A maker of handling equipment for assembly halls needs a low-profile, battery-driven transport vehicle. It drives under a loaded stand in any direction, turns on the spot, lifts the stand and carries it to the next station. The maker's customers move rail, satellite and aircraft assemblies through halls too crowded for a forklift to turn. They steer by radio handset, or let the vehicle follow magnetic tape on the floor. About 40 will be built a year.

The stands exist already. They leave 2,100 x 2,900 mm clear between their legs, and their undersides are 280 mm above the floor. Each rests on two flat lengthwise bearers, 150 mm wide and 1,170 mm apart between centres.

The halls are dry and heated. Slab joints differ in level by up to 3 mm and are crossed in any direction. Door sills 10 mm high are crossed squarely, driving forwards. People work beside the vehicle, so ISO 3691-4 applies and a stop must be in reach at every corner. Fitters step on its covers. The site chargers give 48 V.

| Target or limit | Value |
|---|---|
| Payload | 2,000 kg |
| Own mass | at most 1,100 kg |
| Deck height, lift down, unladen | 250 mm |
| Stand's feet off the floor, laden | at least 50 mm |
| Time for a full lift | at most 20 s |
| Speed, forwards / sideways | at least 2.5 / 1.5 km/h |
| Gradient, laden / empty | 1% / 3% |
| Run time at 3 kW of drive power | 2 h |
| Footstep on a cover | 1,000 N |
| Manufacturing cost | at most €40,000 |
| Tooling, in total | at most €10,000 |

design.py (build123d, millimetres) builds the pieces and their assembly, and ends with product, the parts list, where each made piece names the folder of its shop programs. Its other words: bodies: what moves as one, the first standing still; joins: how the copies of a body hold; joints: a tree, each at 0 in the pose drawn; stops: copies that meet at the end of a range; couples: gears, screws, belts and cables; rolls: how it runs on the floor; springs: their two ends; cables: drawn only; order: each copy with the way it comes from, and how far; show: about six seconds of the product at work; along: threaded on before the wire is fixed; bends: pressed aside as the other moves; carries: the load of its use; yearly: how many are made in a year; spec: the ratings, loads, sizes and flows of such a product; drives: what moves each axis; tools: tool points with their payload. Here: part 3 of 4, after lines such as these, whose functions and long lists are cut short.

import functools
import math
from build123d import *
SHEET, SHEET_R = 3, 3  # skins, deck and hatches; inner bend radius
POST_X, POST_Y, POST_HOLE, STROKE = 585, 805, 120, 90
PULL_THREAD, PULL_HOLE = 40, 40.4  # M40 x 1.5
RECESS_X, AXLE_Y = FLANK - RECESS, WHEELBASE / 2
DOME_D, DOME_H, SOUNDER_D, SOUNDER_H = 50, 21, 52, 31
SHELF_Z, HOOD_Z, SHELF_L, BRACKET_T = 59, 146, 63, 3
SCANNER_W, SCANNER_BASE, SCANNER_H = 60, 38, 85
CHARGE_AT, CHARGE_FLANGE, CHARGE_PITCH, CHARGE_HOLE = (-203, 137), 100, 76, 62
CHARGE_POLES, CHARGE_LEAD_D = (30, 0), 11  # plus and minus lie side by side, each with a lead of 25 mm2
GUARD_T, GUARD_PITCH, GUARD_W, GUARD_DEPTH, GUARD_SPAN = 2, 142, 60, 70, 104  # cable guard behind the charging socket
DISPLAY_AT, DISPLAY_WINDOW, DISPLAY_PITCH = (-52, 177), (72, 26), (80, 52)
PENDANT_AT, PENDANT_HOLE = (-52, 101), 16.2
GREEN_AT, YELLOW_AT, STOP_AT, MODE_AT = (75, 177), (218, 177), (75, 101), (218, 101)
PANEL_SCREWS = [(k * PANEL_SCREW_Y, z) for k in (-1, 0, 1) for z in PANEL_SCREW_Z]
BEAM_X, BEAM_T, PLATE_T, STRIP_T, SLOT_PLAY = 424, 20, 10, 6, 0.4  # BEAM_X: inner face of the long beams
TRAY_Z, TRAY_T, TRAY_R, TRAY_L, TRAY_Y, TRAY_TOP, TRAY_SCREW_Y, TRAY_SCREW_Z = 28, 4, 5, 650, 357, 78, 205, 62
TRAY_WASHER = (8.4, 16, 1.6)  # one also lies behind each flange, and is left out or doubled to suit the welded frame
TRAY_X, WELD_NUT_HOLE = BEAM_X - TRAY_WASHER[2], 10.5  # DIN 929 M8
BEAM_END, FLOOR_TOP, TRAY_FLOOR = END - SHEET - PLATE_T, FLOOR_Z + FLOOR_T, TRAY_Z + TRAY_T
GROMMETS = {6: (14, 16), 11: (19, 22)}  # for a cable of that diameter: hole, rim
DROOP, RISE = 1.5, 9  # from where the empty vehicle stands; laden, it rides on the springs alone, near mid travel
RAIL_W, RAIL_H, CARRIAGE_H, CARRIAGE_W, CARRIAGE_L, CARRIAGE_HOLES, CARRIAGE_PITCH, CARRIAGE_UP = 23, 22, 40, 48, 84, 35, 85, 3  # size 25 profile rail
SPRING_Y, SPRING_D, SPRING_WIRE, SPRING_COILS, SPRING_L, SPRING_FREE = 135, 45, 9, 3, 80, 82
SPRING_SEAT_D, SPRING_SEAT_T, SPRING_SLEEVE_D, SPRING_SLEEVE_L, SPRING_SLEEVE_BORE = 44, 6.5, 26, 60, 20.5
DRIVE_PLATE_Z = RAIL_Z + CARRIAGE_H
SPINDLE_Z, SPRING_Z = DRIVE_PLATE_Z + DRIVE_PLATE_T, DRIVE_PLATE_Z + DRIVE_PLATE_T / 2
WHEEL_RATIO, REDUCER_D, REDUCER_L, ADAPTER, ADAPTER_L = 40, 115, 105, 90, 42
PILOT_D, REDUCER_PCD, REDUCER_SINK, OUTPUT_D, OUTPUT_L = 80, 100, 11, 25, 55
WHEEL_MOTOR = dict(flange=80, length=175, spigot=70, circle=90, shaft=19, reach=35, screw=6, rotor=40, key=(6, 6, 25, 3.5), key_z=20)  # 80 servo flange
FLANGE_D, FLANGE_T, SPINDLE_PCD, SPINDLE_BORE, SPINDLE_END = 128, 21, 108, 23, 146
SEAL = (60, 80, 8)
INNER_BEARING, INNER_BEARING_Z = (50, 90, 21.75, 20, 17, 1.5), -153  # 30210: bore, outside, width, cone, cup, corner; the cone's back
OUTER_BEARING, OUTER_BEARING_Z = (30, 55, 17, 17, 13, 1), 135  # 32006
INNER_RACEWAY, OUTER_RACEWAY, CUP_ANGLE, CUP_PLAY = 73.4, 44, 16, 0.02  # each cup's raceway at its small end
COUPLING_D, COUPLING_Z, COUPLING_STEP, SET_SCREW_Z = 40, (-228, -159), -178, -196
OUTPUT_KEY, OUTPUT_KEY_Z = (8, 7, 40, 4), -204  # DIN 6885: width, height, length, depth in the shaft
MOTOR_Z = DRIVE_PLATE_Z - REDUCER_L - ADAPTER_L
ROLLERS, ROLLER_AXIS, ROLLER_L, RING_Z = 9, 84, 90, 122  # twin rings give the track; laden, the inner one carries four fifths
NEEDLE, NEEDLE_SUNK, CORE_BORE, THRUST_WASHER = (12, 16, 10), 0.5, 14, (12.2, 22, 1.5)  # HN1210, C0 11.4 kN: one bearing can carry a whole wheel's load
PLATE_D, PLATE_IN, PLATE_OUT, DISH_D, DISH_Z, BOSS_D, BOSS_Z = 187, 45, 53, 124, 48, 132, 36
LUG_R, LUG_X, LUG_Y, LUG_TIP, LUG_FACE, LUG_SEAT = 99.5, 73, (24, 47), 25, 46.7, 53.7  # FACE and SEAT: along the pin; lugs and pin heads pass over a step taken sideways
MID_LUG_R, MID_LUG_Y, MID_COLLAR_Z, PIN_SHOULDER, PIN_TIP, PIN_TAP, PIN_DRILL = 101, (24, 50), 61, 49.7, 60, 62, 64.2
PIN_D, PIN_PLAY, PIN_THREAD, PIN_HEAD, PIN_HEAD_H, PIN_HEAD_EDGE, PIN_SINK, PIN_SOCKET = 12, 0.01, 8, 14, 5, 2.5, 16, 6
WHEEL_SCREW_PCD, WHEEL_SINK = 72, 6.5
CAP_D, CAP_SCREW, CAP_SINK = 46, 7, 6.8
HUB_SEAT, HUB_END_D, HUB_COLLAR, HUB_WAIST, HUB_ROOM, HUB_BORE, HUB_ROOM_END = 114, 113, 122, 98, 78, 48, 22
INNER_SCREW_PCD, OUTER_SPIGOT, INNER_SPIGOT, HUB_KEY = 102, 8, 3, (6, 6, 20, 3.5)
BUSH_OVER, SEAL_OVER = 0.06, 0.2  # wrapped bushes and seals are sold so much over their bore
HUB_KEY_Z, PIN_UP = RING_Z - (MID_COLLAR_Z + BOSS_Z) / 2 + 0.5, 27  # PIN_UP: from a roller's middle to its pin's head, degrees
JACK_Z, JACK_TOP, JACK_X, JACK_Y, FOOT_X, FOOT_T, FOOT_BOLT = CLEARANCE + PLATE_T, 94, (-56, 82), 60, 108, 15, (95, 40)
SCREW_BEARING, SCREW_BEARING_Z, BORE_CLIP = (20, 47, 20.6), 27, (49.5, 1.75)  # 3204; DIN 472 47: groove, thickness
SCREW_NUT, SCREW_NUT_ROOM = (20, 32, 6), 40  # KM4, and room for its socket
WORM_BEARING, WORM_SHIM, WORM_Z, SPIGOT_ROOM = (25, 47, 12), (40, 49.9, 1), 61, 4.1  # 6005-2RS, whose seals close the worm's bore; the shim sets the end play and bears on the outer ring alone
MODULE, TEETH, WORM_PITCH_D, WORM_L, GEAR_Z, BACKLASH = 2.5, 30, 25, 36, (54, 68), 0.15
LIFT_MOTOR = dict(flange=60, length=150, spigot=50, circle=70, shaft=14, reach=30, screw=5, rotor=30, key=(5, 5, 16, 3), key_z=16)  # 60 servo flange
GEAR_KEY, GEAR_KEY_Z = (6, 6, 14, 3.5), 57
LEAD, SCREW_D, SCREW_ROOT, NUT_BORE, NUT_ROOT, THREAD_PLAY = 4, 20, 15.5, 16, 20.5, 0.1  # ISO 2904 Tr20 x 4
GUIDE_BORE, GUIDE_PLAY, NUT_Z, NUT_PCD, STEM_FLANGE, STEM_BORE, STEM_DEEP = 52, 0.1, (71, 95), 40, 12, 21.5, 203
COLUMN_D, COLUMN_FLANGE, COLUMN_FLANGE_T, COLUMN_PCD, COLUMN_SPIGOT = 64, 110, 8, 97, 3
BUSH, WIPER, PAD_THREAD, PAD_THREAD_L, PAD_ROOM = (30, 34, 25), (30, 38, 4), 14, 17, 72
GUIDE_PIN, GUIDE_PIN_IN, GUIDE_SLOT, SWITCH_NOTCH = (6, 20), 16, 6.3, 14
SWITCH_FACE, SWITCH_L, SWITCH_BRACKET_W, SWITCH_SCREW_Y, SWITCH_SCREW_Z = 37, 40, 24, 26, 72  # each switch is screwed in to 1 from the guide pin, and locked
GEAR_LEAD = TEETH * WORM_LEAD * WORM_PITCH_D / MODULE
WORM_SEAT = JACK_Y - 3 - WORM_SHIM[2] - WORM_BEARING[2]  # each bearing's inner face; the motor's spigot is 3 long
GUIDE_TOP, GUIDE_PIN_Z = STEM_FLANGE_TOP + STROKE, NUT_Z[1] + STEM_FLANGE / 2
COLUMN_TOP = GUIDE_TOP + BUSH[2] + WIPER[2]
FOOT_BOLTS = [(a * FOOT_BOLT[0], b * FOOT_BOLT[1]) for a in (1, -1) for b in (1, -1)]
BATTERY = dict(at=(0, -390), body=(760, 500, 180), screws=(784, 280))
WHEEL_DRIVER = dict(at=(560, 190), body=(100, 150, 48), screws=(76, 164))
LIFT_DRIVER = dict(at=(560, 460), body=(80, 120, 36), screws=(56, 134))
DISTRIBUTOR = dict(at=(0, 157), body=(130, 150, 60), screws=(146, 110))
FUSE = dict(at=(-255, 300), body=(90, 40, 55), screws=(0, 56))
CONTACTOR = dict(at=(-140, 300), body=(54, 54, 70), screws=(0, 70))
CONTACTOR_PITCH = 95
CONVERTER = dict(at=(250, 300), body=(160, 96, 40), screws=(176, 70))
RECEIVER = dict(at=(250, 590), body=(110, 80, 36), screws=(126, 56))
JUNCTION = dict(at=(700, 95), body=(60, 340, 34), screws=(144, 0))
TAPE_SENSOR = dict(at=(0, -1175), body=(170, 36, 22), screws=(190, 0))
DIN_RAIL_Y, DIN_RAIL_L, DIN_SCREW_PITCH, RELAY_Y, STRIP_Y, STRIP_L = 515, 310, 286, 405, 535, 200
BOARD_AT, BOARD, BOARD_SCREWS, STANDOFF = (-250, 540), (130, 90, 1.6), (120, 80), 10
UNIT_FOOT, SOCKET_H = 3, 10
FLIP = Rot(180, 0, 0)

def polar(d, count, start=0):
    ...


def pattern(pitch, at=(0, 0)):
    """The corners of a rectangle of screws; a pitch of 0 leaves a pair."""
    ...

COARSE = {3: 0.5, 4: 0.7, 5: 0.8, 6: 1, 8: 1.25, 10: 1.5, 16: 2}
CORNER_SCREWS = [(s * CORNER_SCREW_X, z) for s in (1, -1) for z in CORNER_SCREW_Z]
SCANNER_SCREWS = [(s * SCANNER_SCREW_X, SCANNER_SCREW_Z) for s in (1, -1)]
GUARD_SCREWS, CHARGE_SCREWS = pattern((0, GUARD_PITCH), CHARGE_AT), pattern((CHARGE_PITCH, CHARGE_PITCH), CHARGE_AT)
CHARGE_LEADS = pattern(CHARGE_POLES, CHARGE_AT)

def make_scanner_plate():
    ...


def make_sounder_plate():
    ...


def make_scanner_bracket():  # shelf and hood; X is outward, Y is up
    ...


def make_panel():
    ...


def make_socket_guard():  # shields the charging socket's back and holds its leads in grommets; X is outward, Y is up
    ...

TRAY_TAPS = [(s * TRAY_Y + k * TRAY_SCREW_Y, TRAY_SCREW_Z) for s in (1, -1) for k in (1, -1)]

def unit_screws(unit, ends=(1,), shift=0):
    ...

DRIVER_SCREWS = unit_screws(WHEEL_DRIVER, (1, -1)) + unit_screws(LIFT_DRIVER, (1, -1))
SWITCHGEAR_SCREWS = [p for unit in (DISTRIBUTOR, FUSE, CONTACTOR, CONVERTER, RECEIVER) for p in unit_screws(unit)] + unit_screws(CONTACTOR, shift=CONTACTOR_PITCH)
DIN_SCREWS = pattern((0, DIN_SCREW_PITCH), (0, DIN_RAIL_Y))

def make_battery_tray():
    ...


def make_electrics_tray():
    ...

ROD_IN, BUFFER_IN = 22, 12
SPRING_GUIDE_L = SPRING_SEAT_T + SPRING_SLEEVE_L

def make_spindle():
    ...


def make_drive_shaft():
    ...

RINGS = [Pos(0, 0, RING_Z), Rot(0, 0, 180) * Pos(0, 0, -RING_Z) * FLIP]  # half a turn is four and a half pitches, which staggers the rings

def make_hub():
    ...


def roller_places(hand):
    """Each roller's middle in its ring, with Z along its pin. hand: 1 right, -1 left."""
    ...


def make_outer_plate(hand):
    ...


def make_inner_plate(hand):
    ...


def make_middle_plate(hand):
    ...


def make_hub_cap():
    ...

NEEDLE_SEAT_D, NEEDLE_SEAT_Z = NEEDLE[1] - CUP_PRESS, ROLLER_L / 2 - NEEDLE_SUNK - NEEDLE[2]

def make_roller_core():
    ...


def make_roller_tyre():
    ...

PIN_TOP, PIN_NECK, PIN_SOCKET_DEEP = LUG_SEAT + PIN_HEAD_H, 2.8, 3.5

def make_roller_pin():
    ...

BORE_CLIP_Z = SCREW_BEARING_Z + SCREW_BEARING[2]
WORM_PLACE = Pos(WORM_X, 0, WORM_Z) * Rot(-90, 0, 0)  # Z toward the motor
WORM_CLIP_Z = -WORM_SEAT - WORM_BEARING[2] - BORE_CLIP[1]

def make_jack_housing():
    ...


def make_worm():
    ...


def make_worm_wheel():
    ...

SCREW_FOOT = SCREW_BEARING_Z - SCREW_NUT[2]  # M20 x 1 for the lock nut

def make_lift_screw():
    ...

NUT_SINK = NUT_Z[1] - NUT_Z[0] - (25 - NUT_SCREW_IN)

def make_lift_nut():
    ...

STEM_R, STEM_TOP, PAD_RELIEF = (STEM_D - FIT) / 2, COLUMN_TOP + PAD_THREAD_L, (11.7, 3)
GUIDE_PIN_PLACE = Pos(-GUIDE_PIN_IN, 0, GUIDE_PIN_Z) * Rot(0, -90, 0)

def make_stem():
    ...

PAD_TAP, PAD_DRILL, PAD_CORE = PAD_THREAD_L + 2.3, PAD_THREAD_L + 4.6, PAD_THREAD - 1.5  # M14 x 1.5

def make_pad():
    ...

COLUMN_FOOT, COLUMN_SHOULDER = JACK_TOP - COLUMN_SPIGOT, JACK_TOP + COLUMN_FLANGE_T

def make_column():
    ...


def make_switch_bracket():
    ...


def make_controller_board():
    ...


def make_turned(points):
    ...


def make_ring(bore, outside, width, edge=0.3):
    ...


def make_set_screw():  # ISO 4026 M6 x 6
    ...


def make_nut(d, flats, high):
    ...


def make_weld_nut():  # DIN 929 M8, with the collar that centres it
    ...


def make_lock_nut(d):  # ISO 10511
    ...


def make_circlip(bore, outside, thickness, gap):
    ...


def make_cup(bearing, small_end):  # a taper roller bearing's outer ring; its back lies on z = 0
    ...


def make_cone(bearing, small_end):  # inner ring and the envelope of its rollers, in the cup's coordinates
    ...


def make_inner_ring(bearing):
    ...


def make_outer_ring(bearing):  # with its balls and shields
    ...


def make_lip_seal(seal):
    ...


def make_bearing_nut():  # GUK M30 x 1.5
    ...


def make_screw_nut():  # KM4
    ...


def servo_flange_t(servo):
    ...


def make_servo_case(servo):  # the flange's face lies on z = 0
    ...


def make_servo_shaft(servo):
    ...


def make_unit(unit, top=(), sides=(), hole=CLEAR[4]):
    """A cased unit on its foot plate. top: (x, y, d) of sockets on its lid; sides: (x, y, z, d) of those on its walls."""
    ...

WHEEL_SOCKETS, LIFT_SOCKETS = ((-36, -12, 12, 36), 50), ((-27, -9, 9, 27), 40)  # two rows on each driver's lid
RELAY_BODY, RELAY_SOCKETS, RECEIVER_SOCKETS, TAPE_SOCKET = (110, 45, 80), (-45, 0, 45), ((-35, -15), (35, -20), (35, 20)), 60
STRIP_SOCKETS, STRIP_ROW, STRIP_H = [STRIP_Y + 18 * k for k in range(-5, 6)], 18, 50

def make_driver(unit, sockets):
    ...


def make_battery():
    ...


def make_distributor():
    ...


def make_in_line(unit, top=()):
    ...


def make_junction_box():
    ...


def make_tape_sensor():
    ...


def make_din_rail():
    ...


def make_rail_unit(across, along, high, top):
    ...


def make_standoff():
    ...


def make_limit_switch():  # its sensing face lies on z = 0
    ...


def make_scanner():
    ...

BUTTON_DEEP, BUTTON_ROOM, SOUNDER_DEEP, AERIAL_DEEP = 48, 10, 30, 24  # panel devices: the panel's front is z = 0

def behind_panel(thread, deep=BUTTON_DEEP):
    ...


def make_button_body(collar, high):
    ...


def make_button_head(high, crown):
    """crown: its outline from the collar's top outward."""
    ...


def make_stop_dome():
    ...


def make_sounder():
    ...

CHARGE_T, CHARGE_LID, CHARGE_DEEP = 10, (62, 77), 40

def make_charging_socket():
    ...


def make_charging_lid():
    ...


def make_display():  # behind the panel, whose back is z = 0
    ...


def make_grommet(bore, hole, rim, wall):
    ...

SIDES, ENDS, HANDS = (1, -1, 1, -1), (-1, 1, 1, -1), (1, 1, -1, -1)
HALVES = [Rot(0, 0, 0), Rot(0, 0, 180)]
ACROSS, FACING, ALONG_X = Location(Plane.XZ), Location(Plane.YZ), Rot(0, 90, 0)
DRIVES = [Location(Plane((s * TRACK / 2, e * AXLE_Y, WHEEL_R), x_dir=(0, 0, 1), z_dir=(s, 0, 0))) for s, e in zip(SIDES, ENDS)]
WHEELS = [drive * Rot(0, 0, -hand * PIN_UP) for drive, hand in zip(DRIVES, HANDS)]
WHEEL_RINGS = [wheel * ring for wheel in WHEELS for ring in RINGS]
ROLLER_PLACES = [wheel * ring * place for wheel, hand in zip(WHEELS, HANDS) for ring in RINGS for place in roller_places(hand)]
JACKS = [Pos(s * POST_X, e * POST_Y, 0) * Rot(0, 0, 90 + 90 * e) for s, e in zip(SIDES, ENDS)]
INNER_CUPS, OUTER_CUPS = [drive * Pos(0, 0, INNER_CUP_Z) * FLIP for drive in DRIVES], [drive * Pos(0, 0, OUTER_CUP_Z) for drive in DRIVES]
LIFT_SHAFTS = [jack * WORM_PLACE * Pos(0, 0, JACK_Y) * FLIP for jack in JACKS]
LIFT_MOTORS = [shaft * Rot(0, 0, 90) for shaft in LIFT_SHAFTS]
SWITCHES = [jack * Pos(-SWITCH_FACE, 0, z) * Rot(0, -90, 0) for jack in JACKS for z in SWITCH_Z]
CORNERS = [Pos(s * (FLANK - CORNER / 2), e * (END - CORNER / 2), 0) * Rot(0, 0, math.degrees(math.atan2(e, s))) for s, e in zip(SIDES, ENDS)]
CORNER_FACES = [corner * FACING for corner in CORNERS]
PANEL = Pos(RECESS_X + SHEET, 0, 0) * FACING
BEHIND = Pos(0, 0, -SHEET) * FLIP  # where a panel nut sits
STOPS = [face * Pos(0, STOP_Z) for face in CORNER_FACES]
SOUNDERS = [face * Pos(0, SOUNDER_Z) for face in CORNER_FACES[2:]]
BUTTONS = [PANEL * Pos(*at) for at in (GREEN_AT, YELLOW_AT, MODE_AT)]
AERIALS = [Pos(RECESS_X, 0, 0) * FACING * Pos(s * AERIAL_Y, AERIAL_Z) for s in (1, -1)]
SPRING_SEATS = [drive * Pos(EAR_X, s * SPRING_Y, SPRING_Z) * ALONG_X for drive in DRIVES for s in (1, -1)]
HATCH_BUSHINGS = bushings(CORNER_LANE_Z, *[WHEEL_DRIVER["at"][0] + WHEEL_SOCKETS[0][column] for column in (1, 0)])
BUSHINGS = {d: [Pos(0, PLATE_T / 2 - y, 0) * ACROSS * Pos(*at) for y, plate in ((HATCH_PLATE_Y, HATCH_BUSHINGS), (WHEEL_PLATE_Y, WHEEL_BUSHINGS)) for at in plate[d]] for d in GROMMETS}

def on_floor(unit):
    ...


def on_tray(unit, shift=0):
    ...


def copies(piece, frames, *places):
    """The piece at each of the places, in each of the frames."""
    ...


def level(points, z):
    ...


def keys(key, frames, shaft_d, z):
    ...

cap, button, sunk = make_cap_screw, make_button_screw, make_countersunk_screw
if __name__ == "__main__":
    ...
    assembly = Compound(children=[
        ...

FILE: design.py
        *copies(make_set_screw(), WHEELS, Pos(0, OUTPUT_D / 2 + 6, SET_SCREW_Z) * Rot(-90, 0, 0)),  # Coupling set screw, thread lock
        *copies(make_spindle(), DRIVES),  # Spindle
        *copies(cap(10, 40), DRIVES, *level(polar(SPINDLE_PCD, 8, 22.5), SPINDLE_Z + FLANGE_T)),  # Spindle screw
        *copies(make_cone(INNER_BEARING, INNER_RACEWAY), INNER_CUPS),  # Inner bearing cone
        *copies(make_cup(INNER_BEARING, INNER_RACEWAY), INNER_CUPS),  # Inner bearing cup
        *copies(make_cone(OUTER_BEARING, OUTER_RACEWAY), OUTER_CUPS),  # Outer bearing cone
        *copies(make_cup(OUTER_BEARING, OUTER_RACEWAY), OUTER_CUPS),  # Outer bearing cup
        *copies(make_bearing_nut(), DRIVES, Pos(0, 0, OUTER_BEARING_Z)),  # Bearing lock nut
        *copies(make_lip_seal(SEAL), DRIVES, Pos(0, 0, 1 - RING_Z - DISH_Z)),  # Hub seal
        *copies(make_drive_shaft(), WHEELS),  # Drive shaft

        *copies(make_hub(), WHEELS),  # Wheel hub
        *keys(HUB_KEY, WHEEL_RINGS, HUB_SEAT, HUB_KEY_Z - RING_Z),  # Hub key
        *copies(make_outer_plate(1), WHEEL_RINGS[0:4:2]),  # Outer plate RH
        *copies(make_outer_plate(-1), WHEEL_RINGS[4::2]),  # Outer plate LH
        *copies(make_inner_plate(1), WHEEL_RINGS[1:4:2]),  # Inner plate RH
        *copies(make_inner_plate(-1), WHEEL_RINGS[5::2]),  # Inner plate LH
        *copies(make_middle_plate(1), WHEEL_RINGS[:4], FLIP),  # Middle plate RH
        *copies(make_middle_plate(-1), WHEEL_RINGS[4:], FLIP),  # Middle plate LH
        *copies(cap(6, 16), WHEELS, *[ring * p for ring, pcd in zip(RINGS, (WHEEL_SCREW_PCD, INNER_SCREW_PCD)) for p in level(polar(pcd, ROLLERS), DISH_Z - WHEEL_SINK)]),  # Wheel screw, thread lock
        *copies(make_hub_cap(), WHEELS, Pos(0, 0, RING_Z + DISH_Z)),  # Hub cap
        *copies(sunk(3, 10), WHEELS, *level(pattern((2 * CAP_SCREW, 0)), RING_Z + DISH_Z + SHEET)),  # Hub cap screw, thread lock
        *copies(make_roller_core(), ROLLER_PLACES),  # Roller core
        *copies(make_roller_tyre(), ROLLER_PLACES),  # Roller tyre
        *copies(make_ring(*NEEDLE, 0.2), ROLLER_PLACES, *[turn * Pos(0, 0, NEEDLE_SEAT_Z) for turn in (Location(), FLIP)]),  # Needle bearing
        *copies(make_ring(*THRUST_WASHER, 0.1), ROLLER_PLACES, *[turn * Pos(0, 0, LUG_FACE - THRUST_WASHER[2]) for turn in (Location(), FLIP)]),  # Thrust washer
        *copies(make_roller_pin(), ROLLER_PLACES),  # Roller pin

        *copies(make_jack_housing(), JACKS),  # Jack housing
        *copies(cap(10, 25), JACKS, *level(FOOT_BOLTS, JACK_Z + FOOT_T)),  # Jack foot screw
        *copies(make_outer_ring(SCREW_BEARING), JACKS, Pos(0, 0, SCREW_BEARING_Z)),  # Screw bearing outer ring
        *copies(make_inner_ring(SCREW_BEARING), JACKS, Pos(0, 0, SCREW_BEARING_Z)),  # Screw bearing inner ring
        *copies(make_circlip(41, *BORE_CLIP, 7), JACKS, Pos(0, 0, BORE_CLIP_Z), WORM_PLACE * Pos(0, 0, WORM_CLIP_Z)),  # Bore circlip
        *copies(make_lift_screw(), JACKS),  # Lift screw
        *keys(GEAR_KEY, JACKS, SCREW_BEARING[0], GEAR_KEY_Z),  # Worm wheel key
        *copies(make_worm_wheel(), JACKS),  # Worm wheel
        *copies(make_screw_nut(), JACKS, Pos(0, 0, SCREW_BEARING_Z) * FLIP),  # Screw lock nut, thread lock
        *copies(make_worm(), JACKS, WORM_PLACE),  # Worm
        *copies(make_outer_ring(WORM_BEARING), JACKS, *[WORM_PLACE * turn * Pos(0, 0, WORM_SEAT) for turn in (Location(), FLIP)]),  # Worm bearing outer ring
        *copies(make_inner_ring(WORM_BEARING), JACKS, *[WORM_PLACE * turn * Pos(0, 0, WORM_SEAT) for turn in (Location(), FLIP)]),  # Worm bearing inner ring
        *copies(make_ring(*WORM_SHIM, 0.1), JACKS, WORM_PLACE * Pos(0, 0, WORM_SEAT + WORM_BEARING[2])),  # Worm shim
        *copies(make_servo_case(LIFT_MOTOR), LIFT_MOTORS),  # Lift motor
        *copies(make_servo_shaft(LIFT_MOTOR), LIFT_SHAFTS),  # Lift motor shaft
        *keys(LIFT_MOTOR["key"], LIFT_SHAFTS, LIFT_MOTOR["shaft"], LIFT_MOTOR["key_z"]),  # Lift motor key
        *copies(cap(5, 16), LIFT_MOTORS, *[p * FLIP for p in level(polar(LIFT_MOTOR["circle"], 4, 45), -servo_flange_t(LIFT_MOTOR))]),  # Lift motor screw
        *copies(make_lift_nut(), JACKS),  # Lift nut
        *copies(make_stem(), JACKS),  # Lift stem
        *copies(cap(5, 25), JACKS, *[p * FLIP for p in level(polar(NUT_PCD, 4, 45), NUT_Z[0] + NUT_SINK)]),  # Lift nut screw, thread lock
        *copies(make_turned([(0, 0), (GUIDE_PIN[0] / 2, 0, 0.6), (GUIDE_PIN[0] / 2, GUIDE_PIN[1], 0.6), (0, GUIDE_PIN[1])]), JACKS, GUIDE_PIN_PLACE),  # Guide pin
        *copies(make_column(), JACKS),  # Jack column
        *copies(cap(6, 16), JACKS, *level(polar(COLUMN_PCD, 4, 45), COLUMN_SHOULDER)),  # Column screw
        *copies(make_ring(BUSH[0], BUSH[1] + BUSH_OVER, BUSH[2]), JACKS, Pos(0, 0, GUIDE_TOP)),  # Stem bush
        *copies(make_lip_seal(WIPER), JACKS, Pos(0, 0, COLUMN_TOP - WIPER[2])),  # Stem wiper
        *copies(make_pad(), JACKS),  # Lift pad
        *copies(make_switch_bracket(), JACKS, Pos(JACK_X[0] - SHEET, 0, 0) * FACING),  # Switch bracket
        *copies(cap(5, 12), JACKS, *[Pos(JACK_X[0] - SHEET, s * SWITCH_SCREW_Y, SWITCH_SCREW_Z) * Rot(0, -90, 0) for s in (1, -1)]),  # Switch bracket screw, thread lock
        *copies(make_limit_switch(), SWITCHES),  # Limit switch
        *copies(make_nut(8, 13, 4), SWITCHES, Pos(0, 0, SHEET - JACK_X[0] - SWITCH_FACE)),  # Limit switch nut

        *copies(make_scanner_plate(), CORNER_FACES[:2], Pos(0, 0, -SHEET)),  # Scanner corner plate
        *copies(make_sounder_plate(), CORNER_FACES[2:], Pos(0, 0, -SHEET)),  # Sounder corner plate
        *copies(button(4, 8), CORNER_FACES, *level(CORNER_SCREWS, 0)),  # Corner screw, thread lock
        *copies(make_scanner_bracket(), CORNERS[:2], ACROSS),  # Scanner bracket
        *copies(make_scanner(), CORNERS[:2], Pos(BRACKET_T + SCANNER_W / 2, 0, SHELF_Z)),  # Laser scanner
        *copies(cap(3, 10), CORNER_FACES[:2], *[p * BEHIND for p in level(SCANNER_SCREWS, 0)]),  # Scanner screw
        *copies(make_button_body(DOME_D + 4, 1), STOPS),  # Corner stop body
        *copies(make_stop_dome(), STOPS),  # Corner stop button
        *copies(make_sounder(), SOUNDERS),  # Sounder
        PANEL * Pos(0, 0, -SHEET) * make_panel(),  # Control panel-1
        *copies(button(4, 12), [PANEL], *level(PANEL_SCREWS + GUARD_SCREWS, 0)),  # Panel screw, thread lock
        *copies(make_lock_nut(4), [PANEL], *[p * FLIP for p in level(GUARD_SCREWS, -SHEET - GUARD_T)]),  # Guard nut
        *copies(make_button_body(30, 18), BUTTONS),  # Push button body
        BUTTONS[0] * make_button_head(18, [(11.5, 18), (11.5, 22, 1), (0, 22)]),  # Start button-1
        BUTTONS[1] * make_button_head(18, [(11.5, 18), (11.5, 22, 1), (0, 22)]),  # Reset button-1
        BUTTONS[2] * make_button_head(18, [(10, 18), (10, 19, 0.5), (0, 19)]),  # Mode button-1
        PANEL * Pos(*STOP_AT) * make_button_body(29.5, 2),  # Panel stop body-1
        PANEL * Pos(*STOP_AT) * make_button_head(2, [(8.97, 6), (12, 6), (12, 27), (20, 29), (20, 35), (16, 38), (0, 39)]),  # Panel stop button-1
        *copies(make_nut(22, 27, 6), [*STOPS, *SOUNDERS, *BUTTONS, PANEL * Pos(*STOP_AT)], BEHIND),  # Button nut
        PANEL * Pos(*PENDANT_AT) * make_turned([*behind_panel(16), (11, 0), (11, 22, 1), (0, 22)]),  # Pendant socket-1
        PANEL * Pos(*PENDANT_AT) * BEHIND * make_nut(16, 19, 2.5),  # Pendant nut-1
        PANEL * Pos(*DISPLAY_AT, -SHEET) * make_display(),  # Display-1
        *copies(button(3, 8), [PANEL], *level(pattern(DISPLAY_PITCH, DISPLAY_AT), 0)),  # Display screw
        PANEL * Pos(*CHARGE_AT) * make_charging_socket(),  # Charging socket-1
        PANEL * Pos(*CHARGE_AT) * make_charging_lid(),  # Charging socket lid-1
        *copies(button(5, 20), [PANEL], *level(CHARGE_SCREWS, CHARGE_T)),  # Socket screw
        *copies(make_lock_nut(5), [PANEL], *[p * BEHIND for p in level(CHARGE_SCREWS, 0)]),  # Socket nut
        Pos(RECESS_X, *CHARGE_AT) * ACROSS * make_socket_guard(),  # Socket guard-1
        *copies(make_grommet(CHARGE_LEAD_D + 0.2, *GROMMETS[CHARGE_LEAD_D], GUARD_T), [PANEL], *level(CHARGE_LEADS, -SHEET - GUARD_DEPTH - GUARD_T / 2)),  # Guard grommet

        *copies(make_turned([*behind_panel(12, AERIAL_DEEP), (8.5, 0), (8.5, 1.5, 0.8), (0, 1.5)]), AERIALS),  # Aerial
        *copies(make_nut(12, 15, 2.5), AERIALS, BEHIND),  # Aerial nut

        Pos(0, -TRAY_Y, 0) * ACROSS * make_battery_tray(),  # Battery tray-1
        Pos(0, TRAY_Y, 0) * ACROSS * make_electrics_tray(),  # Electrics tray-1
        *copies(cap(8, 16), HALVES, *[Pos(TRAY_X - TRAY_T - TRAY_WASHER[2], y, z) * Rot(0, -90, 0) for y, z in TRAY_TAPS]),  # Tray screw, thread lock
        *copies(make_ring(*TRAY_WASHER, 0.1), HALVES, *[Pos(x, y, z) * Rot(0, -90, 0) for x in (TRAY_X - TRAY_T, BEAM_X) for y, z in TRAY_TAPS]),  # Tray washer
        *copies(make_weld_nut(), [p * FLIP for p in level(unit_screws(BATTERY), TRAY_Z)]),  # Battery nut
        on_tray(BATTERY) * make_battery(),  # Battery-1
        *copies(make_ring(*TRAY_WASHER, 0.1), level(unit_screws(BATTERY), TRAY_FLOOR + UNIT_FOOT)),  # Battery washer
        *copies(cap(8, 16), level(unit_screws(BATTERY), TRAY_FLOOR + UNIT_FOOT + TRAY_WASHER[2])),  # Battery screw, thread lock
        *copies(make_driver(WHEEL_DRIVER, WHEEL_SOCKETS), on_floor(WHEEL_DRIVER)),  # Wheel servo driver
        *copies(make_driver(LIFT_DRIVER, LIFT_SOCKETS), on_floor(LIFT_DRIVER)),  # Lift servo driver
        on_floor(JUNCTION)[0] * make_junction_box(),  # Panel junction box-1
        *copies(make_tape_sensor(), HALVES, Pos(*TAPE_SENSOR["at"], FLOOR_TOP)),  # Tape sensor
        on_tray(DISTRIBUTOR) * make_distributor(),  # Power distributor-1
        on_tray(FUSE) * make_in_line(FUSE),  # Main fuse-1
        *copies(make_in_line(CONTACTOR, [(0, 0, 12)]), [on_tray(CONTACTOR, k * CONTACTOR_PITCH) for k in (0, 1)]),  # Contactor
        on_tray(CONVERTER) * make_unit(CONVERTER, [(0, s * 25, 14) for s in (1, -1)]),  # DC converter-1
        on_tray(RECEIVER) * make_unit(RECEIVER, [(x, y, 12) for x, y in RECEIVER_SOCKETS]),  # Radio receiver-1
        *copies(cap(4, 8), HALVES, *level(DRIVER_SCREWS + unit_screws(TAPE_SENSOR), FLOOR_TOP + UNIT_FOOT)),  # Unit screw, thread lock
        *copies(cap(4, 8), level(unit_screws(JUNCTION), FLOOR_TOP + UNIT_FOOT) + level(SWITCHGEAR_SCREWS, TRAY_FLOOR + UNIT_FOOT) + level(DIN_SCREWS, TRAY_FLOOR + 1)),  # Unit screw, thread lock
        Pos(0, DIN_RAIL_Y, TRAY_FLOOR) * make_din_rail(),  # Mounting rail-1
        Pos(0, RELAY_Y, TRAY_FLOOR) * make_rail_unit(*RELAY_BODY, [(x, 0) for x in RELAY_SOCKETS]),  # Safety relay-1
        Pos(0, STRIP_Y, TRAY_FLOOR) * make_rail_unit(56, STRIP_L, STRIP_H, [(s * STRIP_ROW, y - STRIP_Y) for s in (1, -1) for y in STRIP_SOCKETS]),  # Terminal strip-1
        *copies(make_standoff(), level(pattern(BOARD_SCREWS, BOARD_AT), TRAY_FLOOR)),  # Board standoff
        Pos(*BOARD_AT, TRAY_FLOOR + STANDOFF) * make_controller_board(),  # Controller board-1
        *copies(button(3, 6), level(pattern(BOARD_SCREWS, BOARD_AT), TRAY_FLOOR + STANDOFF + BOARD[2])),  # Board screw
    ])


# ==== The product
YELLOW, BLACK, DARK, ZINC = "#f0a11c paint", "#2a2a2c paint", "#4a4b4d paint", "zinc steel"
S235, S355, C45, CRMO, CASE_STEEL = "mild steel S235", "structural steel S355", "steel C45", "alloy steel 42CrMo4", "case-hardening steel 16MnCr5"
ALUMINIUM, SHEET_ALUMINIUM, BRONZE, IRON = "aluminium 6061-T6", "aluminium 5052-H32", "phosphor bronze", "ductile iron"


def of(piece, k=0, each=1):
    """The copies of a piece that belong to unit k."""
    return [f"{piece}-{k * each + n + 1}" for n in range(each)]


def one(piece, k=0):
    return of(piece, k)[0]


def every(piece, count):
    return of(piece, 0, count)


def handed(piece, k, each=1):
    return of(f"{piece} {'RH' if k < 2 else 'LH'}", k % 2, each)


def spot(place, x=0, y=0, z=0):
    return [round(v, 3) for v in (place * Pos(x, y, z)).position]


def way(place, x=0, y=0, z=1):
    return [round(v, 5) for v in (place * Pos(x, y, z)).position - place.position]


def made(name, material, finish, **more):
    return {name: {"folder": name.lower().replace(" ", "_"), "material": material, "finish": finish, **more}}


def bought(names, label, finish=None, grams=None, material=None, **more):
    said = {key: value for key, value in dict(finish=finish, grams=grams, material=material).items() if value}
    return {name: {"bought": label, **said, **more} for name in ([names] if isinstance(names, str) else names)}


def thread(male, d, pitch, start, end):
    return {"male": male, "d": d, "pitch": pitch, "from": list(start), "to": list(end)}


def tapped_at(d, points, z, deep):
    return [thread(False, d, COARSE[d], (x, y, z), (x, y, z + deep)) for x, y in points]


def barrel_thread(d, pitch):
    return [thread(True, d, pitch, (0, 0, 0), (0, 0, -14))]


def nut_thread(d, pitch, high):
    return [thread(False, d, pitch, (0, 0, 0), (0, 0, high))]


def lug_threads(hand):
    return [thread(False, PIN_THREAD, COARSE[PIN_THREAD], spot(place, z=PIN_SHOULDER), spot(place, z=PIN_TAP)) for place in roller_places(hand)]


WHEEL_SERVO = "servo motor 48 V 750 W 2.4 N m 3000 rpm, 80 flange, with absolute encoder and 3.2 N m brake"
LIFT_SERVO = "servo motor 48 V 400 W 1.27 N m 3000 rpm, 60 flange, with absolute encoder and 1.3 N m brake"
REDUCER = "planetary reducer size 120, two stages, 40:1, 230 N m, 8 arcmin"
PROFILE_RAIL = "profile rail and carriage 25, standard, 180 long, 26.5 kN"
PUSH_BUTTON, CORNER_STOP, PANEL_STOP = "push button 22 mm, momentary, 2 NO, lit 24 V", "emergency stop button 22 mm, 50 mm dome, 2 NC", "emergency stop button 22 mm, 40 mm mushroom on a long neck, 2 NC"
CHARGE_SOCKET, BEARING_STEEL = "charging socket 48 V 125 A with lid", "bearing steel 100Cr6"
PIECES = {}
for entry in (
    *[made(name, S355, YELLOW) for name in ("Long beam", "Wheel cross plate", "Hatch cross plate", "End plate", "Centre plate", "Jack seat", "Spring bridge", "Scanner bracket")],
    *[made(name, S235, YELLOW) for name in ("Side floor", "End floor", "Side rib", "Top rail", "End ledge", "Hatch ledge", "Seam ledge", "Cable hanger", "Panel side skin", "Panel strip", "Plain side skin", "End skin", "Corner post",
                                            "Deck", "Scanner corner plate", "Sounder corner plate", "Hub cap")],
    *[made(name, S235, "#3a3b3d paint") for name in ("Hatch", "Hatch rib")],
    made("Control panel", S235, BLACK),
    *[made(name, S235, ZINC) for name in ("Socket guard", "Switch bracket", "Battery tray")],
    made("Electrics tray", SHEET_ALUMINIUM, "aluminium"),
    *[made(name, S355, "blackened steel") for name in ("Rail base", "Drive plate")],
    made("Suspension spring", "spring steel", "blackened steel"),
    made("Spindle", CRMO, "blackened steel", threads=[thread(True, 30, 1.5, (0, 0, OUTER_BEARING_Z - 1), (0, 0, SPINDLE_END))]),
    *[made(name, CRMO, "blackened steel") for name in ("Coupling", "Drive shaft")],
    *[made(name, C45, "blackened steel") for name in ("Wheel hub", "Spring guide")],
    *[made(f"{name} plate {hand}", C45, DARK) for name in ("Outer", "Inner") for hand in ("RH", "LH")],
    *[made(f"Middle plate {name}", C45, DARK, threads=lug_threads(hand)) for name, hand in (("RH", 1), ("LH", -1))],
    made("Roller core", ALUMINIUM, "aluminium"),
    made("Roller tyre", "TPU", "#e09a28 plastic"),
    made("Roller pin", CASE_STEEL, "bright steel", threads=[thread(True, PIN_THREAD, COARSE[PIN_THREAD], (0, 0, -PIN_SHOULDER - PIN_NECK), (0, 0, -PIN_TIP))]),
    made("Jack housing", ALUMINIUM, "aluminium"),
    made("Jack column", IRON, "blackened steel"),
    made("Worm", CRMO, "steel"),
    made("Lift screw", C45, "steel", threads=[thread(True, SCREW_NUT[0], 1, (0, 0, SCREW_FOOT), (0, 0, SCREW_BEARING_Z + 1))]),
    *[made(name, BRONZE, "bronze") for name in ("Worm wheel", "Lift nut")],
    made("Lift stem", CRMO, "blackened steel", threads=[thread(True, PAD_THREAD, 1.5, (0, 0, COLUMN_TOP + PAD_RELIEF[1]), (0, 0, STEM_TOP))]),
    made("Lift pad", C45, "blackened steel", threads=[thread(False, PAD_THREAD, 1.5, (0, 0, COLUMN_TOP), (0, 0, COLUMN_TOP + PAD_TAP))]),
    made("Controller board", "FR4", "green plastic"),

    bought("Deck screw, thread lock", "ISO10642 M4x8", ZINC), bought("Hub cap screw, thread lock", "ISO10642 M3x10", "blackened steel"),
    bought(["Rail screw", "Carriage screw", "Wheel motor screw"], "ISO4762 M6x20"), bought(["Wheel screw, thread lock", "Column screw"], "ISO4762 M6x16", ZINC),
    bought(["Rail base screw", "Reducer screw"], "ISO4762 M10x30"), bought("Spindle screw", "ISO4762 M10x40"), bought("Jack foot screw", "ISO4762 M10x25"),
    bought("Lift motor screw", "ISO4762 M5x16"), bought("Lift nut screw, thread lock", "ISO4762 M5x25"), bought("Switch bracket screw, thread lock", "ISO4762 M5x12"),
    bought(["Tray screw, thread lock", "Battery screw, thread lock"], "ISO4762 M8x16"), bought("Unit screw, thread lock", "ISO4762 M4x8"), bought("Scanner screw", "ISO4762 M3x10"),
    bought("Corner screw, thread lock", "ISO7380 M4x8", ZINC), bought("Panel screw, thread lock", "ISO7380 M4x12", ZINC), bought("Display screw", "ISO7380 M3x8", "blackened steel"), bought("Board screw", "ISO7380 M3x6"),
    bought("Socket screw", "ISO7380 M5x20", ZINC), bought("Socket nut", "ISO7040 M5"), bought("Guard nut", "ISO10511 M4"), bought("Coupling set screw, thread lock", "ISO4026 M6x6"),
    bought(["Tray washer", "Battery washer"], "ISO7089 M8"), bought("Guide pin", "ISO2338 6x20"), bought("Limit switch nut", "ISO4035 M8x1"),
    bought("Battery nut", "hexagon weld nut DIN 929 M8", ZINC, 5.3, "steel", threads=[thread(False, 8, 1.25, (0, 0, -1), (0, 0, 5.5))]),
    bought("Screw lock nut, thread lock", "bearing lock nut KM4 M20x1", "blackened steel", 19, "steel", threads=nut_thread(20, 1, SCREW_NUT[2])),
    bought("Worm shim", "shim ring 40 x 50 x 1, steel, DIN 988", "bright steel", 5, "steel"),
    bought("Spring rod", "shoulder screw 20 x 100, M16, ISO 7379, 12.9", "blackened steel", 346, "alloy steel 12.9", threads=[thread(True, 16, 2, (0, 0, -4.8), (0, 0, -ROD_IN))]),
    bought("Buffer", "polyurethane buffer 25 x 20 with M8 stud, 95 Shore A", "black rubber", 22, "rubber", threads=[thread(True, 8, 1.25, (0, 0, 0), (0, 0, -BUFFER_IN))]),
    bought("Profile rail", PROFILE_RAIL, "ground steel", 578, BEARING_STEEL),
    bought("Carriage", PROFILE_RAIL, "ground steel", 510, BEARING_STEEL, threads=tapped_at(6, pattern((CARRIAGE_HOLES, CARRIAGE_HOLES)), CARRIAGE_H, -8)),
    bought("Reducer housing", REDUCER, "#8a8d91 paint", 6300, "steel", threads=tapped_at(10, polar(REDUCER_PCD, 4, 45), 0, -20) + tapped_at(6, polar(WHEEL_MOTOR["circle"], 4, 45), -REDUCER_L - ADAPTER_L, 14)),
    bought("Reducer output", REDUCER, "ground steel", 1400, "steel"), bought("Reducer input", REDUCER, "ground steel", 300, "steel"),
    bought("Wheel motor", WHEEL_SERVO, BLACK, 3050, "aluminium"), bought("Wheel motor shaft", WHEEL_SERVO, "ground steel", 730, "steel"),
    bought("Lift motor", LIFT_SERVO, BLACK, 1400, "aluminium"), bought("Lift motor shaft", LIFT_SERVO, "ground steel", 400, "steel"),
    *[bought(name, f"parallel key DIN6885 A {key[0]} x {key[1]} x {key[2]}, steel C45", "bright steel", material=C45) for name, key in (("Output key", OUTPUT_KEY), ("Hub key", HUB_KEY), ("Worm wheel key", GEAR_KEY), ("Wheel motor key", WHEEL_MOTOR["key"]), ("Lift motor key", LIFT_MOTOR["key"]))],
    bought("Inner bearing cone", "taper roller bearing 30210, 50 x 90 x 21.75", "ground steel", 360, BEARING_STEEL), bought("Inner bearing cup", "taper roller bearing 30210, 50 x 90 x 21.75", "ground steel", 175, BEARING_STEEL),
    bought("Outer bearing cone", "taper roller bearing 32006, 30 x 55 x 17", "ground steel", 115, BEARING_STEEL), bought("Outer bearing cup", "taper roller bearing 32006, 30 x 55 x 17", "ground steel", 55, BEARING_STEEL),
    bought("Bearing lock nut", "self-locking bearing nut GUK M30x1.5", ZINC, 45, "steel", threads=nut_thread(30, 1.5, 10.7)),
    bought("Hub seal", "rotary shaft seal 60 x 80 x 8, type A, nbr", "black rubber", 39, "rubber"),
    bought("Bore circlip", "bore circlip DIN 472 47 x 1.75, groove 49.5 x 1.85", "blackened steel", 7, "spring steel"),
    bought("Needle bearing", "full-complement drawn cup needle bearing HN1210, 12 x 16 x 10", "bright steel", 5.3, BEARING_STEEL),
    bought("Thrust washer", "oiled bronze thrust washer 12 x 22 x 1.5", "bronze", 3.3, "sintered bronze"),
    *[bought(f"Screw bearing {ring} ring", "double-row angular contact ball bearing 3204-2RS, 20 x 47 x 20.6", "ground steel", grams, BEARING_STEEL) for ring, grams in (("outer", 110), ("inner", 50))],
    *[bought(f"Worm bearing {ring} ring", "deep groove ball bearing 6005-2RS, 25 x 47 x 12", "ground steel", grams, BEARING_STEEL) for ring, grams in (("outer", 55), ("inner", 25))],
    bought("Stem bush", "wrapped composite bush 30 x 34 x 25", "bronze", 37, "bronze and PTFE on steel"),
    bought("Stem wiper", "rod wiper 30 x 38 x 4, nbr", "black rubber", 3, "rubber"),
    bought("Limit switch", "inductive proximity limit switch M8, range 2 mm, 24 V", "nickel", 18, "brass", threads=[thread(True, 8, 1, (0, 0, 0), (0, 0, SWITCH_L - 4))]),
    bought("Laser scanner", "2D laser scanner 270 degrees, 24 V 4 W", "#3aa5e0 plastic", 250, "PC", threads=[thread(False, 3, 0.5, (-SCANNER_W / 2, y, z - SHELF_Z), (6 - SCANNER_W / 2, y, z - SHELF_Z)) for y, z in SCANNER_SCREWS]),
    bought("Corner stop body", CORNER_STOP, "#f0b22c plastic", 40, "PA6", threads=barrel_thread(22, 1.5)), bought("Corner stop button", CORNER_STOP, "#c8141e plastic", 18, "PA6"),
    bought("Panel stop body", PANEL_STOP, "black plastic", 40, "PA6", threads=barrel_thread(22, 1.5)), bought("Panel stop button", PANEL_STOP, "#d81820 plastic", 14, "PA6"),
    bought("Push button body", PUSH_BUTTON, "#8e9092 plastic", 45, "PA6", threads=barrel_thread(22, 1.5)),
    *[bought(name, PUSH_BUTTON, finish, 3, "PC") for name, finish in (("Start button", "#46d858 plastic"), ("Reset button", "#f0b040 plastic"), ("Mode button", "black plastic"))],  # the mode button's lamp isn't wired
    bought("Sounder", "warning sounder 24 V 1 W, 22 mm mount", "#e09a1c plastic", 60, "ABS", threads=barrel_thread(22, 1.5)),
    bought("Button nut", "panel nut M22x1.5", "grey plastic", 4, "PA6", threads=nut_thread(22, 1.5, 6)),
    bought("Pendant socket", "circular panel socket 16 mm, 6 poles, with cap", "nickel", 30, "brass", threads=barrel_thread(16, 1)),
    bought("Pendant nut", "hex lock nut M16x1, 19 across flats, 2.5 high", "nickel", 3, "brass", threads=nut_thread(16, 1, 2.5)),
    bought("Aerial", "flush through-hole aerial 433 MHz, M12", "black plastic", 12, "ABS", threads=barrel_thread(12, 1)),
    bought("Aerial nut", "hex lock nut M12x1, 15 across flats, 2.5 high", "nickel", 2, "brass", threads=nut_thread(12, 1, 2.5)),
    bought("Display", "battery and fault display module 24 V 1 W", "#0c0c0e plastic", 90, "ABS", threads=tapped_at(3, pattern(DISPLAY_PITCH), 0, -7)),
    bought("Charging socket", CHARGE_SOCKET, "#2c2c2e plastic", 520, "PA6"), bought("Charging socket lid", CHARGE_SOCKET, "#8c8d8f plastic", 80, "PA6"),
    bought("Guard grommet", "rubber grommet 11 for a hole of 19 in a wall of 2", "black rubber", 2, "rubber"),
    bought(["Frame grommet", "Hanger grommet"], "rubber grommet 6 for a hole of 14 in a wall of 10", "black rubber", 3, "rubber"),
    bought("Motor cable grommet", "rubber grommet 11 for a hole of 19 in a wall of 10", "black rubber", 4, "rubber"),
    bought("Hatch pull", "flush pull 50 x 50, die-cast, with an M40 barrel", "#101010 paint", 60, "zinc", threads=barrel_thread(PULL_THREAD, 1.5)),
    bought("Hatch pull nut", "hex lock nut M40x1.5, 46 across flats, 6 high", "nickel", 29, "brass", threads=nut_thread(PULL_THREAD, 1.5, 6)),
    bought("Battery", "lithium iron phosphate battery pack 48 V 220 Ah with BMS, thermistors, isolator and fused auxiliary outlets", "#33475c paint", 105000, "steel"),
    bought("Wheel servo driver", "servo driver 48 V 25 A, 60 A peak, CANopen, with brake output", "#22262a paint", 900, "aluminium"),
    bought("Lift servo driver", "servo driver 48 V 12 A, 30 A peak, CANopen, with brake output and limit inputs", "#22262a paint", 450, "aluminium"),
    bought("Power distributor", "power distributor 48 V 200 A, eight fused outlets, with precharge", "#606468 plastic", 1300, "PA6"),
    bought("Main fuse", "fuse 80 V 200 A in a covered holder", "#b02020 plastic", 280, "PA6"),
    bought("Contactor", "DC contactor 48 V 200 A, coil 24 V", "black plastic", 430, "PA6"),
    bought("DC converter", "isolated DC converter 48 V to 24 V 300 W", "aluminium", 680, "aluminium"),
    bought("Radio receiver", "radio remote control receiver 24 V, CANopen, with stop relays, in a polyamide case", "#d8d8d0 plastic", 320, "PA6"),
    bought("Panel junction box", "sensor junction box 24 V, six ports", "#606468 plastic", 450, "PA6"),
    bought("Tape sensor", "magnetic tape guide sensor 24 V, CANopen", "#22262a paint", 260, "aluminium"),
    bought("Mounting rail", "top-hat rail EN 60715 35 x 7.5, 310 long", ZINC, 105, "steel"),
    bought("Safety relay", "two-channel safety relay 24 V", "#e8c820 plastic", 300, "PA6"),
    bought("Terminal strip", "pluggable terminal strip 24 V with fuses, for a top-hat rail", "#9a9c9e plastic", 480, "PA6"),
    bought("Board standoff", "male-female hexagon standoff M3 x 10 + 6, 5.5 across flats, brass", "brass", 2, "brass", threads=[thread(True, 3, 0.5, (0, 0, -0.75), (0, 0, -6)), thread(False, 3, 0.5, (0, 0, STANDOFF), (0, 0, STANDOFF - 6))]),
):
    PIECES.update(entry)

BODIES, JOINTS, JOINS, STOPS_AT, COUPLES, SPRINGS, BENDS, MOTORS, ORDER = {"frame": ["Long beam-1"]}, [], [], [], [], [], [], [], []
X, Y, Z = [1, 0, 0], [0, 1, 0], [0, 0, 1]


def back(direction):
    return [-v for v in direction]


def put(names, direction=None, travel=30, **more):
    return {"put": [names] if isinstance(names, str) else names, **({"from": direction, "travel": travel} if direction else {}), **more}


def group(name, *steps):
    return {"group": name, "steps": list(steps)}


def joined(kind, first, *others):
    JOINS.extend([first, other, kind] for other in others)


# The frame: MAG fillet welds; its threads are drilled and tapped after welding. Seams under the deck and the hatches are chamfered and dressed flush, but drawn square
ORDER += [put(every("Long beam", 2)), put(every("Wheel cross plate", 2) + every("Hatch cross plate", 2) + ["Centre plate-1"], Z, 240)]
for h, half in enumerate(HALVES):
    outward, forward, beam = way(half, 1, 0, 0), way(half, 0, -1, 0), one("Long beam", h)
    ends = (h, 1 - h)  # the cross plates at this side's first and second jack
    joined("weld", beam, *every("Wheel cross plate", 2), *every("Hatch cross plate", 2), *every("End plate", 2), "Centre plate-1", *every("End floor", 2), one("Side floor", h), *of("Side rib", h, 2), *of("Jack seat", h, 2), *of("Spring bridge", h, 2))
    for n, end in enumerate(ends):
        joined("weld", of("Jack seat", h, 2)[n], one("Wheel cross plate", end), one("Hatch cross plate", end))
        joined("weld", of("Spring bridge", h, 2)[n], one("Wheel cross plate", 1 - end), one("End plate", 1 - end))
    joined("weld", one("Top rail", h), *every("Wheel cross plate", 2), *every("Hatch cross plate", 2), *of("Side rib", h, 2))
    joined("weld", one("End ledge", h), one("End plate", 1 - h))
    joined("weld", one("Hatch ledge", h), one("Hatch cross plate", 1 - h))
    joined("weld", one("End skin", h), one("End plate", h), one("End ledge", 1 - h))
    joined("weld", ("Panel side skin-1", "Plain side skin-1")[h], *every("Wheel cross plate", 2), *every("Hatch cross plate", 2), *of("Side rib", h, 2), one("Side floor", h))
    ORDER += [put(one("End plate", h), forward)]
joined("weld", "Seam ledge-1", "Centre plate-1")
joined("weld", "Panel side skin-1", *every("Panel strip", 2))
ORDER += [put(every("Jack seat", 4), Z, 240), put(every("Spring bridge", 4), Z, 60), put(every("Side floor", 2) + every("End floor", 2), Z, 240), put(every("Side rib", 4), Z, 240),
          put(every("Top rail", 2), Z), put(every("Cable hanger", 4), back(Z), 240), put(every("End ledge", 2) + every("Hatch ledge", 2) + ["Seam ledge-1"], Z),
          group("panel skin", put("Panel side skin-1"), put(every("Panel strip", 2), back(X))), put("@panel skin", X, 100), put("Plain side skin-1", back(X), 100), put("End skin-1", back(Y)), put("End skin-2", Y), put(every("Corner post", 4), Z, 240)]

# Wheels. Hubs and rollers are packed with grease; roller pins, spring rods, buffers and the reducer's key go in with locking compound.
for k, (drive, hand, side) in enumerate(zip(DRIVES, HANDS, SIDES)):
    n, out, inward = k + 1, way(drive), way(drive, z=-1)
    joined("weld", one("Corner post", k), "Panel side skin-1" if side > 0 else "Plain side skin-1", "End skin-1" if ENDS[k] < 0 else "End skin-2")
    joined("weld", one("Cable hanger", k), one("Top rail", side < 0))
    carrier, wheel, rotor = f"carrier {n}", f"wheel {n}", f"wheel rotor {n}"
    BODIES[carrier] = [c for piece, each in (("Drive plate", 1), ("Carriage", 4), ("Carriage screw", 16), ("Buffer", 2), ("Spring guide", 2), ("Suspension spring", 2), ("Spring rod", 2), ("Reducer housing", 1), ("Reducer screw", 4),
                                             ("Wheel motor", 1), ("Wheel motor screw", 4), ("Spindle", 1), ("Spindle screw", 8), ("Inner bearing cone", 1), ("Outer bearing cone", 1), ("Bearing lock nut", 1)) for c in of(piece, k, each)]
    BODIES[wheel] = [c for piece, each in (("Wheel hub", 1), ("Hub key", 2), ("Inner bearing cup", 1), ("Outer bearing cup", 1), ("Hub seal", 1), ("Wheel screw, thread lock", 2 * ROLLERS), ("Hub cap", 1), ("Hub cap screw, thread lock", 2), ("Roller pin", 2 * ROLLERS),
                                           ("Thrust washer", 4 * ROLLERS), ("Drive shaft", 1), ("Coupling", 1), ("Coupling set screw, thread lock", 1), ("Output key", 1), ("Reducer output", 1)) for c in of(piece, k, each)]
    BODIES[wheel] += handed("Outer plate", k) + handed("Inner plate", k) + handed("Middle plate", k, 2)
    BODIES[rotor] = [one("Wheel motor shaft", k), one("Wheel motor key", k), one("Reducer input", k)]
    JOINTS += [{"name": f"suspension {n}", "type": "slide", "on": "frame", "moves": carrier, "at": spot(drive, z=DRIVE_PLATE_Z), "axis": Z, "range": [-DROOP, RISE]},
               {"name": wheel, "type": "hinge", "on": carrier, "moves": wheel, "at": spot(drive), "axis": X},
               {"name": rotor, "type": "hinge", "on": carrier, "moves": rotor, "at": spot(drive, z=MOTOR_Z), "axis": X}]
    bridge = of("Spring bridge", side < 0, 2)[side * ENDS[k] < 0]
    STOPS_AT += [{"joint": f"suspension {n}", "at": RISE, "between": [of("Buffer", k, 2)[0], bridge]}, {"joint": f"suspension {n}", "at": -DROOP, "between": [of("Spring rod", k, 2)[0], bridge]}]
    BENDS += [[buffer, bridge] for buffer in of("Buffer", k, 2)]  # the upper stop is soft: both buffers touch 1 before it and are squeezed from there on
    SPRINGS += [{"copy": copy, "from": [carrier, spot(seat, z=SPRING_SEAT_T)], "to": ["frame", spot(seat, z=SPRING_SEAT_T + SPRING_L)]} for copy, seat in zip(of("Suspension spring", k, 2), SPRING_SEATS[2 * k:])]
    COUPLES.append({"follows": rotor, "drive": wheel, "ratio": WHEEL_RATIO, "between": [one("Reducer input", k), one("Reducer output", k)], "unit": True})
    MOTORS.append({"joint": wheel, "by": [one("Wheel motor", k), one("Wheel motor shaft", k)], "rated": 90, "peak": 200, "speed": 450, "brake": True})  # the driver limits the peak
    joined("press", one("Wheel hub", k), one("Inner bearing cup", k), one("Outer bearing cup", k))
    joined("glue", one("Drive shaft", k), handed("Outer plate", k)[0])  # retaining compound; the two come off together
    joined("press", handed("Inner plate", k)[0], one("Hub seal", k))

    for r, end_plate in enumerate(handed("Outer plate", k) + handed("Inner plate", k)):  # each ring is built on the bench
        ring, middle = WHEEL_RINGS[2 * k + r], handed("Middle plate", k, 2)[r]
        steps = [put([end_plate, middle])] + [put(one("Hub seal", k), way(ring))] * r
        for j in range((2 * k + r) * ROLLERS, (2 * k + r + 1) * ROLLERS):
            place, roller, needles, washers = ROLLER_PLACES[j], f"roller {j + 1}", of("Needle bearing", j, 2), of("Thrust washer", j, 2)
            BODIES[roller] = [one("Roller core", j), one("Roller tyre", j), *needles]
            JOINTS.append({"name": roller, "type": "hinge", "on": wheel, "moves": roller, "at": spot(place), "axis": way(place)})
            joined("overmould", one("Roller tyre", j), one("Roller core", j))
            joined("press", one("Roller core", j), *needles)
            ORDER.append(group(roller, put(one("Roller core", j)), put(one("Roller tyre", j), way(place), ROLLER_L + 5), put(needles[0], way(place), 15), put(needles[1], way(place, z=-1), 15)))  # the tyre is moulded on, not slid on
            steps += [put("@" + roller, way(place, 1, 0, 0), 50), put(washers, way(place, 1, 0, 0), 40), put(one("Roller pin", j), way(place), 125)]
        ORDER.append(group(f"ring {2 * k + r + 1}", *steps))
    screws = of("Wheel screw, thread lock", k, 2 * ROLLERS)
    ORDER += [
        group(f"hub {n}", put(one("Wheel hub", k)), put(one("Outer bearing cup", k), out, 60), put([one("Inner bearing cup", k), one("Inner bearing cone", k)], inward, 40),
              *[put(key, way(ring, 1, 0, 0), 10) for key, ring in zip(of("Hub key", k, 2), WHEEL_RINGS[2 * k:])], put(f"@ring {2 * k + 2}", inward, 120), put(screws[ROLLERS:], inward, 25)),
        group(f"plate {n}", put(one("Drive plate", k)), put(of("Buffer", k, 2), Z, 20)),
        *[group(f"spring {j + 1}", put(one("Spring guide", j)), put(one("Suspension spring", j), Z, SPRING_GUIDE_L)) for j in (2 * k, 2 * k + 1)],
        group(f"reducer {n}", put([one("Reducer housing", k), one("Reducer output", k), one("Reducer input", k)]), put(one("Output key", k), way(WHEELS[k], 1, 0, 0), 10)),
        group(f"wheel motor {n}", put([one("Wheel motor", k), one("Wheel motor shaft", k)]), put(one("Wheel motor key", k), Z, 10)),
        group(f"rails {n}", put(one("Rail base", k)), put(of("Profile rail", k, 2), out), put(of("Rail screw", k, 6), out), put(of("Carriage", k, 4), back(Z), 200)),
        put(f"@rails {n}", back(Z), 200), put(of("Rail base screw", k, 6), out, 60),
        put(f"@plate {n}", back(Z), 200), put(of("Carriage screw", k, 16), out, 40),
        put(f"@spring {2 * k + 1}", out, 55), put(f"@spring {2 * k + 2}", out, 55), put(of("Spring rod", k, 2), Z, 130),
        put(f"@reducer {n}", path=[[130 * v for v in inward], [0, 0, 220]]), put(of("Reducer screw", k, 4), out, 50),
        put(one("Coupling", k), out, 70), put(one("Coupling set screw, thread lock", k), way(WHEELS[k], 0, 1, 0), 10),
        put(one("Spindle", k), out, 400), put(of("Spindle screw", k, 8), out, 50),
        put(f"@hub {n}", out, 380), put(one("Outer bearing cone", k), out, 60), put(one("Bearing lock nut", k), out, 50),
        put(one("Drive shaft", k), out, 380), put(f"@ring {2 * k + 1}", out, 130), put(screws[:ROLLERS], out, 25), put(one("Hub cap", k), out), put(of("Hub cap screw, thread lock", k, 2), out),
        put(f"@wheel motor {n}", path=[[45 * v for v in inward], [0, 0, 220]]), put(of("Wheel motor screw", k, 4), inward, 190)]

# Jacks. They are packed with grease, and get more through the column's slot; each pad goes on with a strap wrench and locking compound.
# The inductive switches sense the guide pin without touching it, about 3 before each stop; the driver then creeps onto the stop at low torque.
# The screw locks itself, and the motor's brake holds the worm.
SCREW_RATIO = -360 / LEAD  # degrees of the lift screw to a millimetre of lift
for k, jack in enumerate(JACKS):
    n, to_motor, to_switches = k + 1, way(jack, 0, 1, 0), way(jack, -1, 0, 0)
    sidestep = [[-70 * SIDES[k], 0, 0]] * (SIDES[k] != ENDS[k])  # out from under the top rail
    post, screw, worm = f"post {n}", f"lift screw {n}", f"worm {n}"
    outer, inner, clips = of("Worm bearing outer ring", k, 2), of("Worm bearing inner ring", k, 2), of("Bore circlip", k, 2)
    BODIES[post] = [one("Lift stem", k), one("Lift pad", k), one("Lift nut", k), one("Guide pin", k), *of("Lift nut screw, thread lock", k, 4)]
    BODIES[screw] = [one(piece, k) for piece in ("Lift screw", "Worm wheel", "Worm wheel key", "Screw bearing inner ring", "Screw lock nut, thread lock")]
    BODIES[worm] = [one("Worm", k), *inner, one("Lift motor shaft", k), one("Lift motor key", k)]
    JOINTS += [{"name": post, "type": "slide", "on": "frame", "moves": post, "at": spot(jack, z=GUIDE_TOP), "axis": Z, "range": [0, STROKE]},
               {"name": screw, "type": "hinge", "on": "frame", "moves": screw, "at": spot(jack, z=SCREW_BEARING_Z + SCREW_BEARING[2] / 2), "axis": Z},
               {"name": worm, "type": "hinge", "on": "frame", "moves": worm, "at": spot(jack * WORM_PLACE), "axis": to_motor}]
    STOPS_AT += [{"joint": post, "at": 0, "between": [one("Lift pad", k), one("Jack column", k)]}, {"joint": post, "at": STROKE, "between": [one("Lift stem", k), one("Jack column", k)]}]
    COUPLES += [{"follows": screw, "drive": post, "ratio": SCREW_RATIO, "between": [one("Lift screw", k), one("Lift nut", k)]},
                {"follows": worm, "drive": screw, "ratio": -TEETH, "between": [one("Worm", k), one("Worm wheel", k)]}]
    MOTORS.append({"joint": post, "by": [one("Lift motor", k), one("Lift motor shaft", k)], "rated": 10000, "peak": 20000, "speed": 6.7, "brake": True})
    joined("snap", one("Jack housing", k), *clips)
    joined("press", one("Worm", k), *inner)
    joined("press", one("Jack column", k), one("Stem bush", k), one("Stem wiper", k))
    joined("press", one("Lift stem", k), one("Guide pin", k))
    ORDER += [
        group(f"screw {n}", put(one("Lift screw", k)), put(one("Worm wheel key", k), back(to_switches), 10), put(one("Worm wheel", k), back(Z), 45)),
        group(f"stem {n}", put(one("Lift stem", k)), put(one("Lift nut", k), back(Z), 10), put(of("Lift nut screw, thread lock", k, 4), back(Z), 40)),
        group(f"column {n}", put(one("Jack column", k)), put(one("Stem bush", k), Z, 35), put(one("Stem wiper", k), Z, 10)),
        group(f"lift motor {n}", put([one("Lift motor", k), one("Lift motor shaft", k)]), put(one("Lift motor key", k), back(to_switches), 10)),
        group(f"jack {n}", put(one("Jack housing", k)), put([one("Screw bearing outer ring", k), one("Screw bearing inner ring", k)], Z, 80), put(clips[0], Z, 60),
              put(one("Worm", k), to_motor, 130), put([outer[1], inner[1]], back(to_motor), 25), put(clips[1], back(to_motor), 10), put([outer[0], inner[0]], to_motor, 20), put(one("Worm shim", k), to_motor, 10),
              put(f"@screw {n}", Z, 80, lead=round(GEAR_LEAD), at=spot(jack)), put(one("Screw lock nut, thread lock", k), back(Z), 20),
              put(f"@stem {n}", Z, 135, lead=LEAD, at=spot(jack)), put(f"@column {n}", Z, 160), put(of("Column screw", k, 4), Z, 25), put(one("Guide pin", k), to_switches, 50), put(one("Lift pad", k), Z, 30),
              put(one("Switch bracket", k), to_switches, 20), put(of("Switch bracket screw, thread lock", k, 2), to_switches, 20), put(of("Limit switch", k, 2), to_switches, 30), put(of("Limit switch nut", k, 2), to_switches, 25)),
        put(f"@jack {n}", Z, 240), put(of("Jack foot screw", k, 4), Z, 220),
        put(f"@lift motor {n}", path=[[90 * v for v in to_motor], *sidestep, [0, 0, 220]]), put(of("Lift motor screw", k, 4), path=[[180 * v for v in to_motor], *sidestep, [0, 0, 220]])]

for k, face in enumerate(CORNER_FACES):
    out, inward, nuts = way(face), way(face, z=-1), [one("Button nut", k)] + [one("Button nut", k + 2)] * (k > 1)
    fitting = ([put(one("Scanner bracket", k), out), put(one("Laser scanner", k), out, 80), put(of("Scanner screw", k, 2), inward, 15)] if k < 2 else [put(one("Sounder", k - 2), out, 40)])
    ORDER += [group(f"corner {k + 1}", put(one("Scanner corner plate", k) if k < 2 else one("Sounder corner plate", k - 2)), put([one("Corner stop body", k), one("Corner stop button", k)], out, 60), *fitting, put(nuts, inward, 60)),
              put(f"@corner {k + 1}", out, 70), put(of("Corner screw, thread lock", k, 4), out, 15)]

joined("snap", "Socket guard-1", *every("Guard grommet", 2))
for nut in every("Battery nut", 4):
    joined("weld", nut, "Battery tray-1")
for h, half in enumerate(HALVES):
    for piece, d in (("Frame grommet", 6), ("Motor cable grommet", 11)):
        grommets, first = of(piece, h, len(BUSHINGS[d])), len(HATCH_BUSHINGS[d])
        joined("snap", one("Hatch cross plate", h), *grommets[:first])
        joined("snap", one("Wheel cross plate", h), *grommets[first:])
        ORDER.append(put(grommets, way(half, 0, 1, 0), 20))
for k in range(4):
    joined("snap", one("Cable hanger", k), *of("Hanger grommet", k, 2))
ORDER.append(put(every("Hanger grommet", 8), Y, 20))
joined("snap", "Mounting rail-1", "Safety relay-1", "Terminal strip-1")
UNIT_SCREWS = 2 * len(DRIVER_SCREWS + unit_screws(TAPE_SENSOR)) + len(unit_screws(JUNCTION) + SWITCHGEAR_SCREWS + DIN_SCREWS)
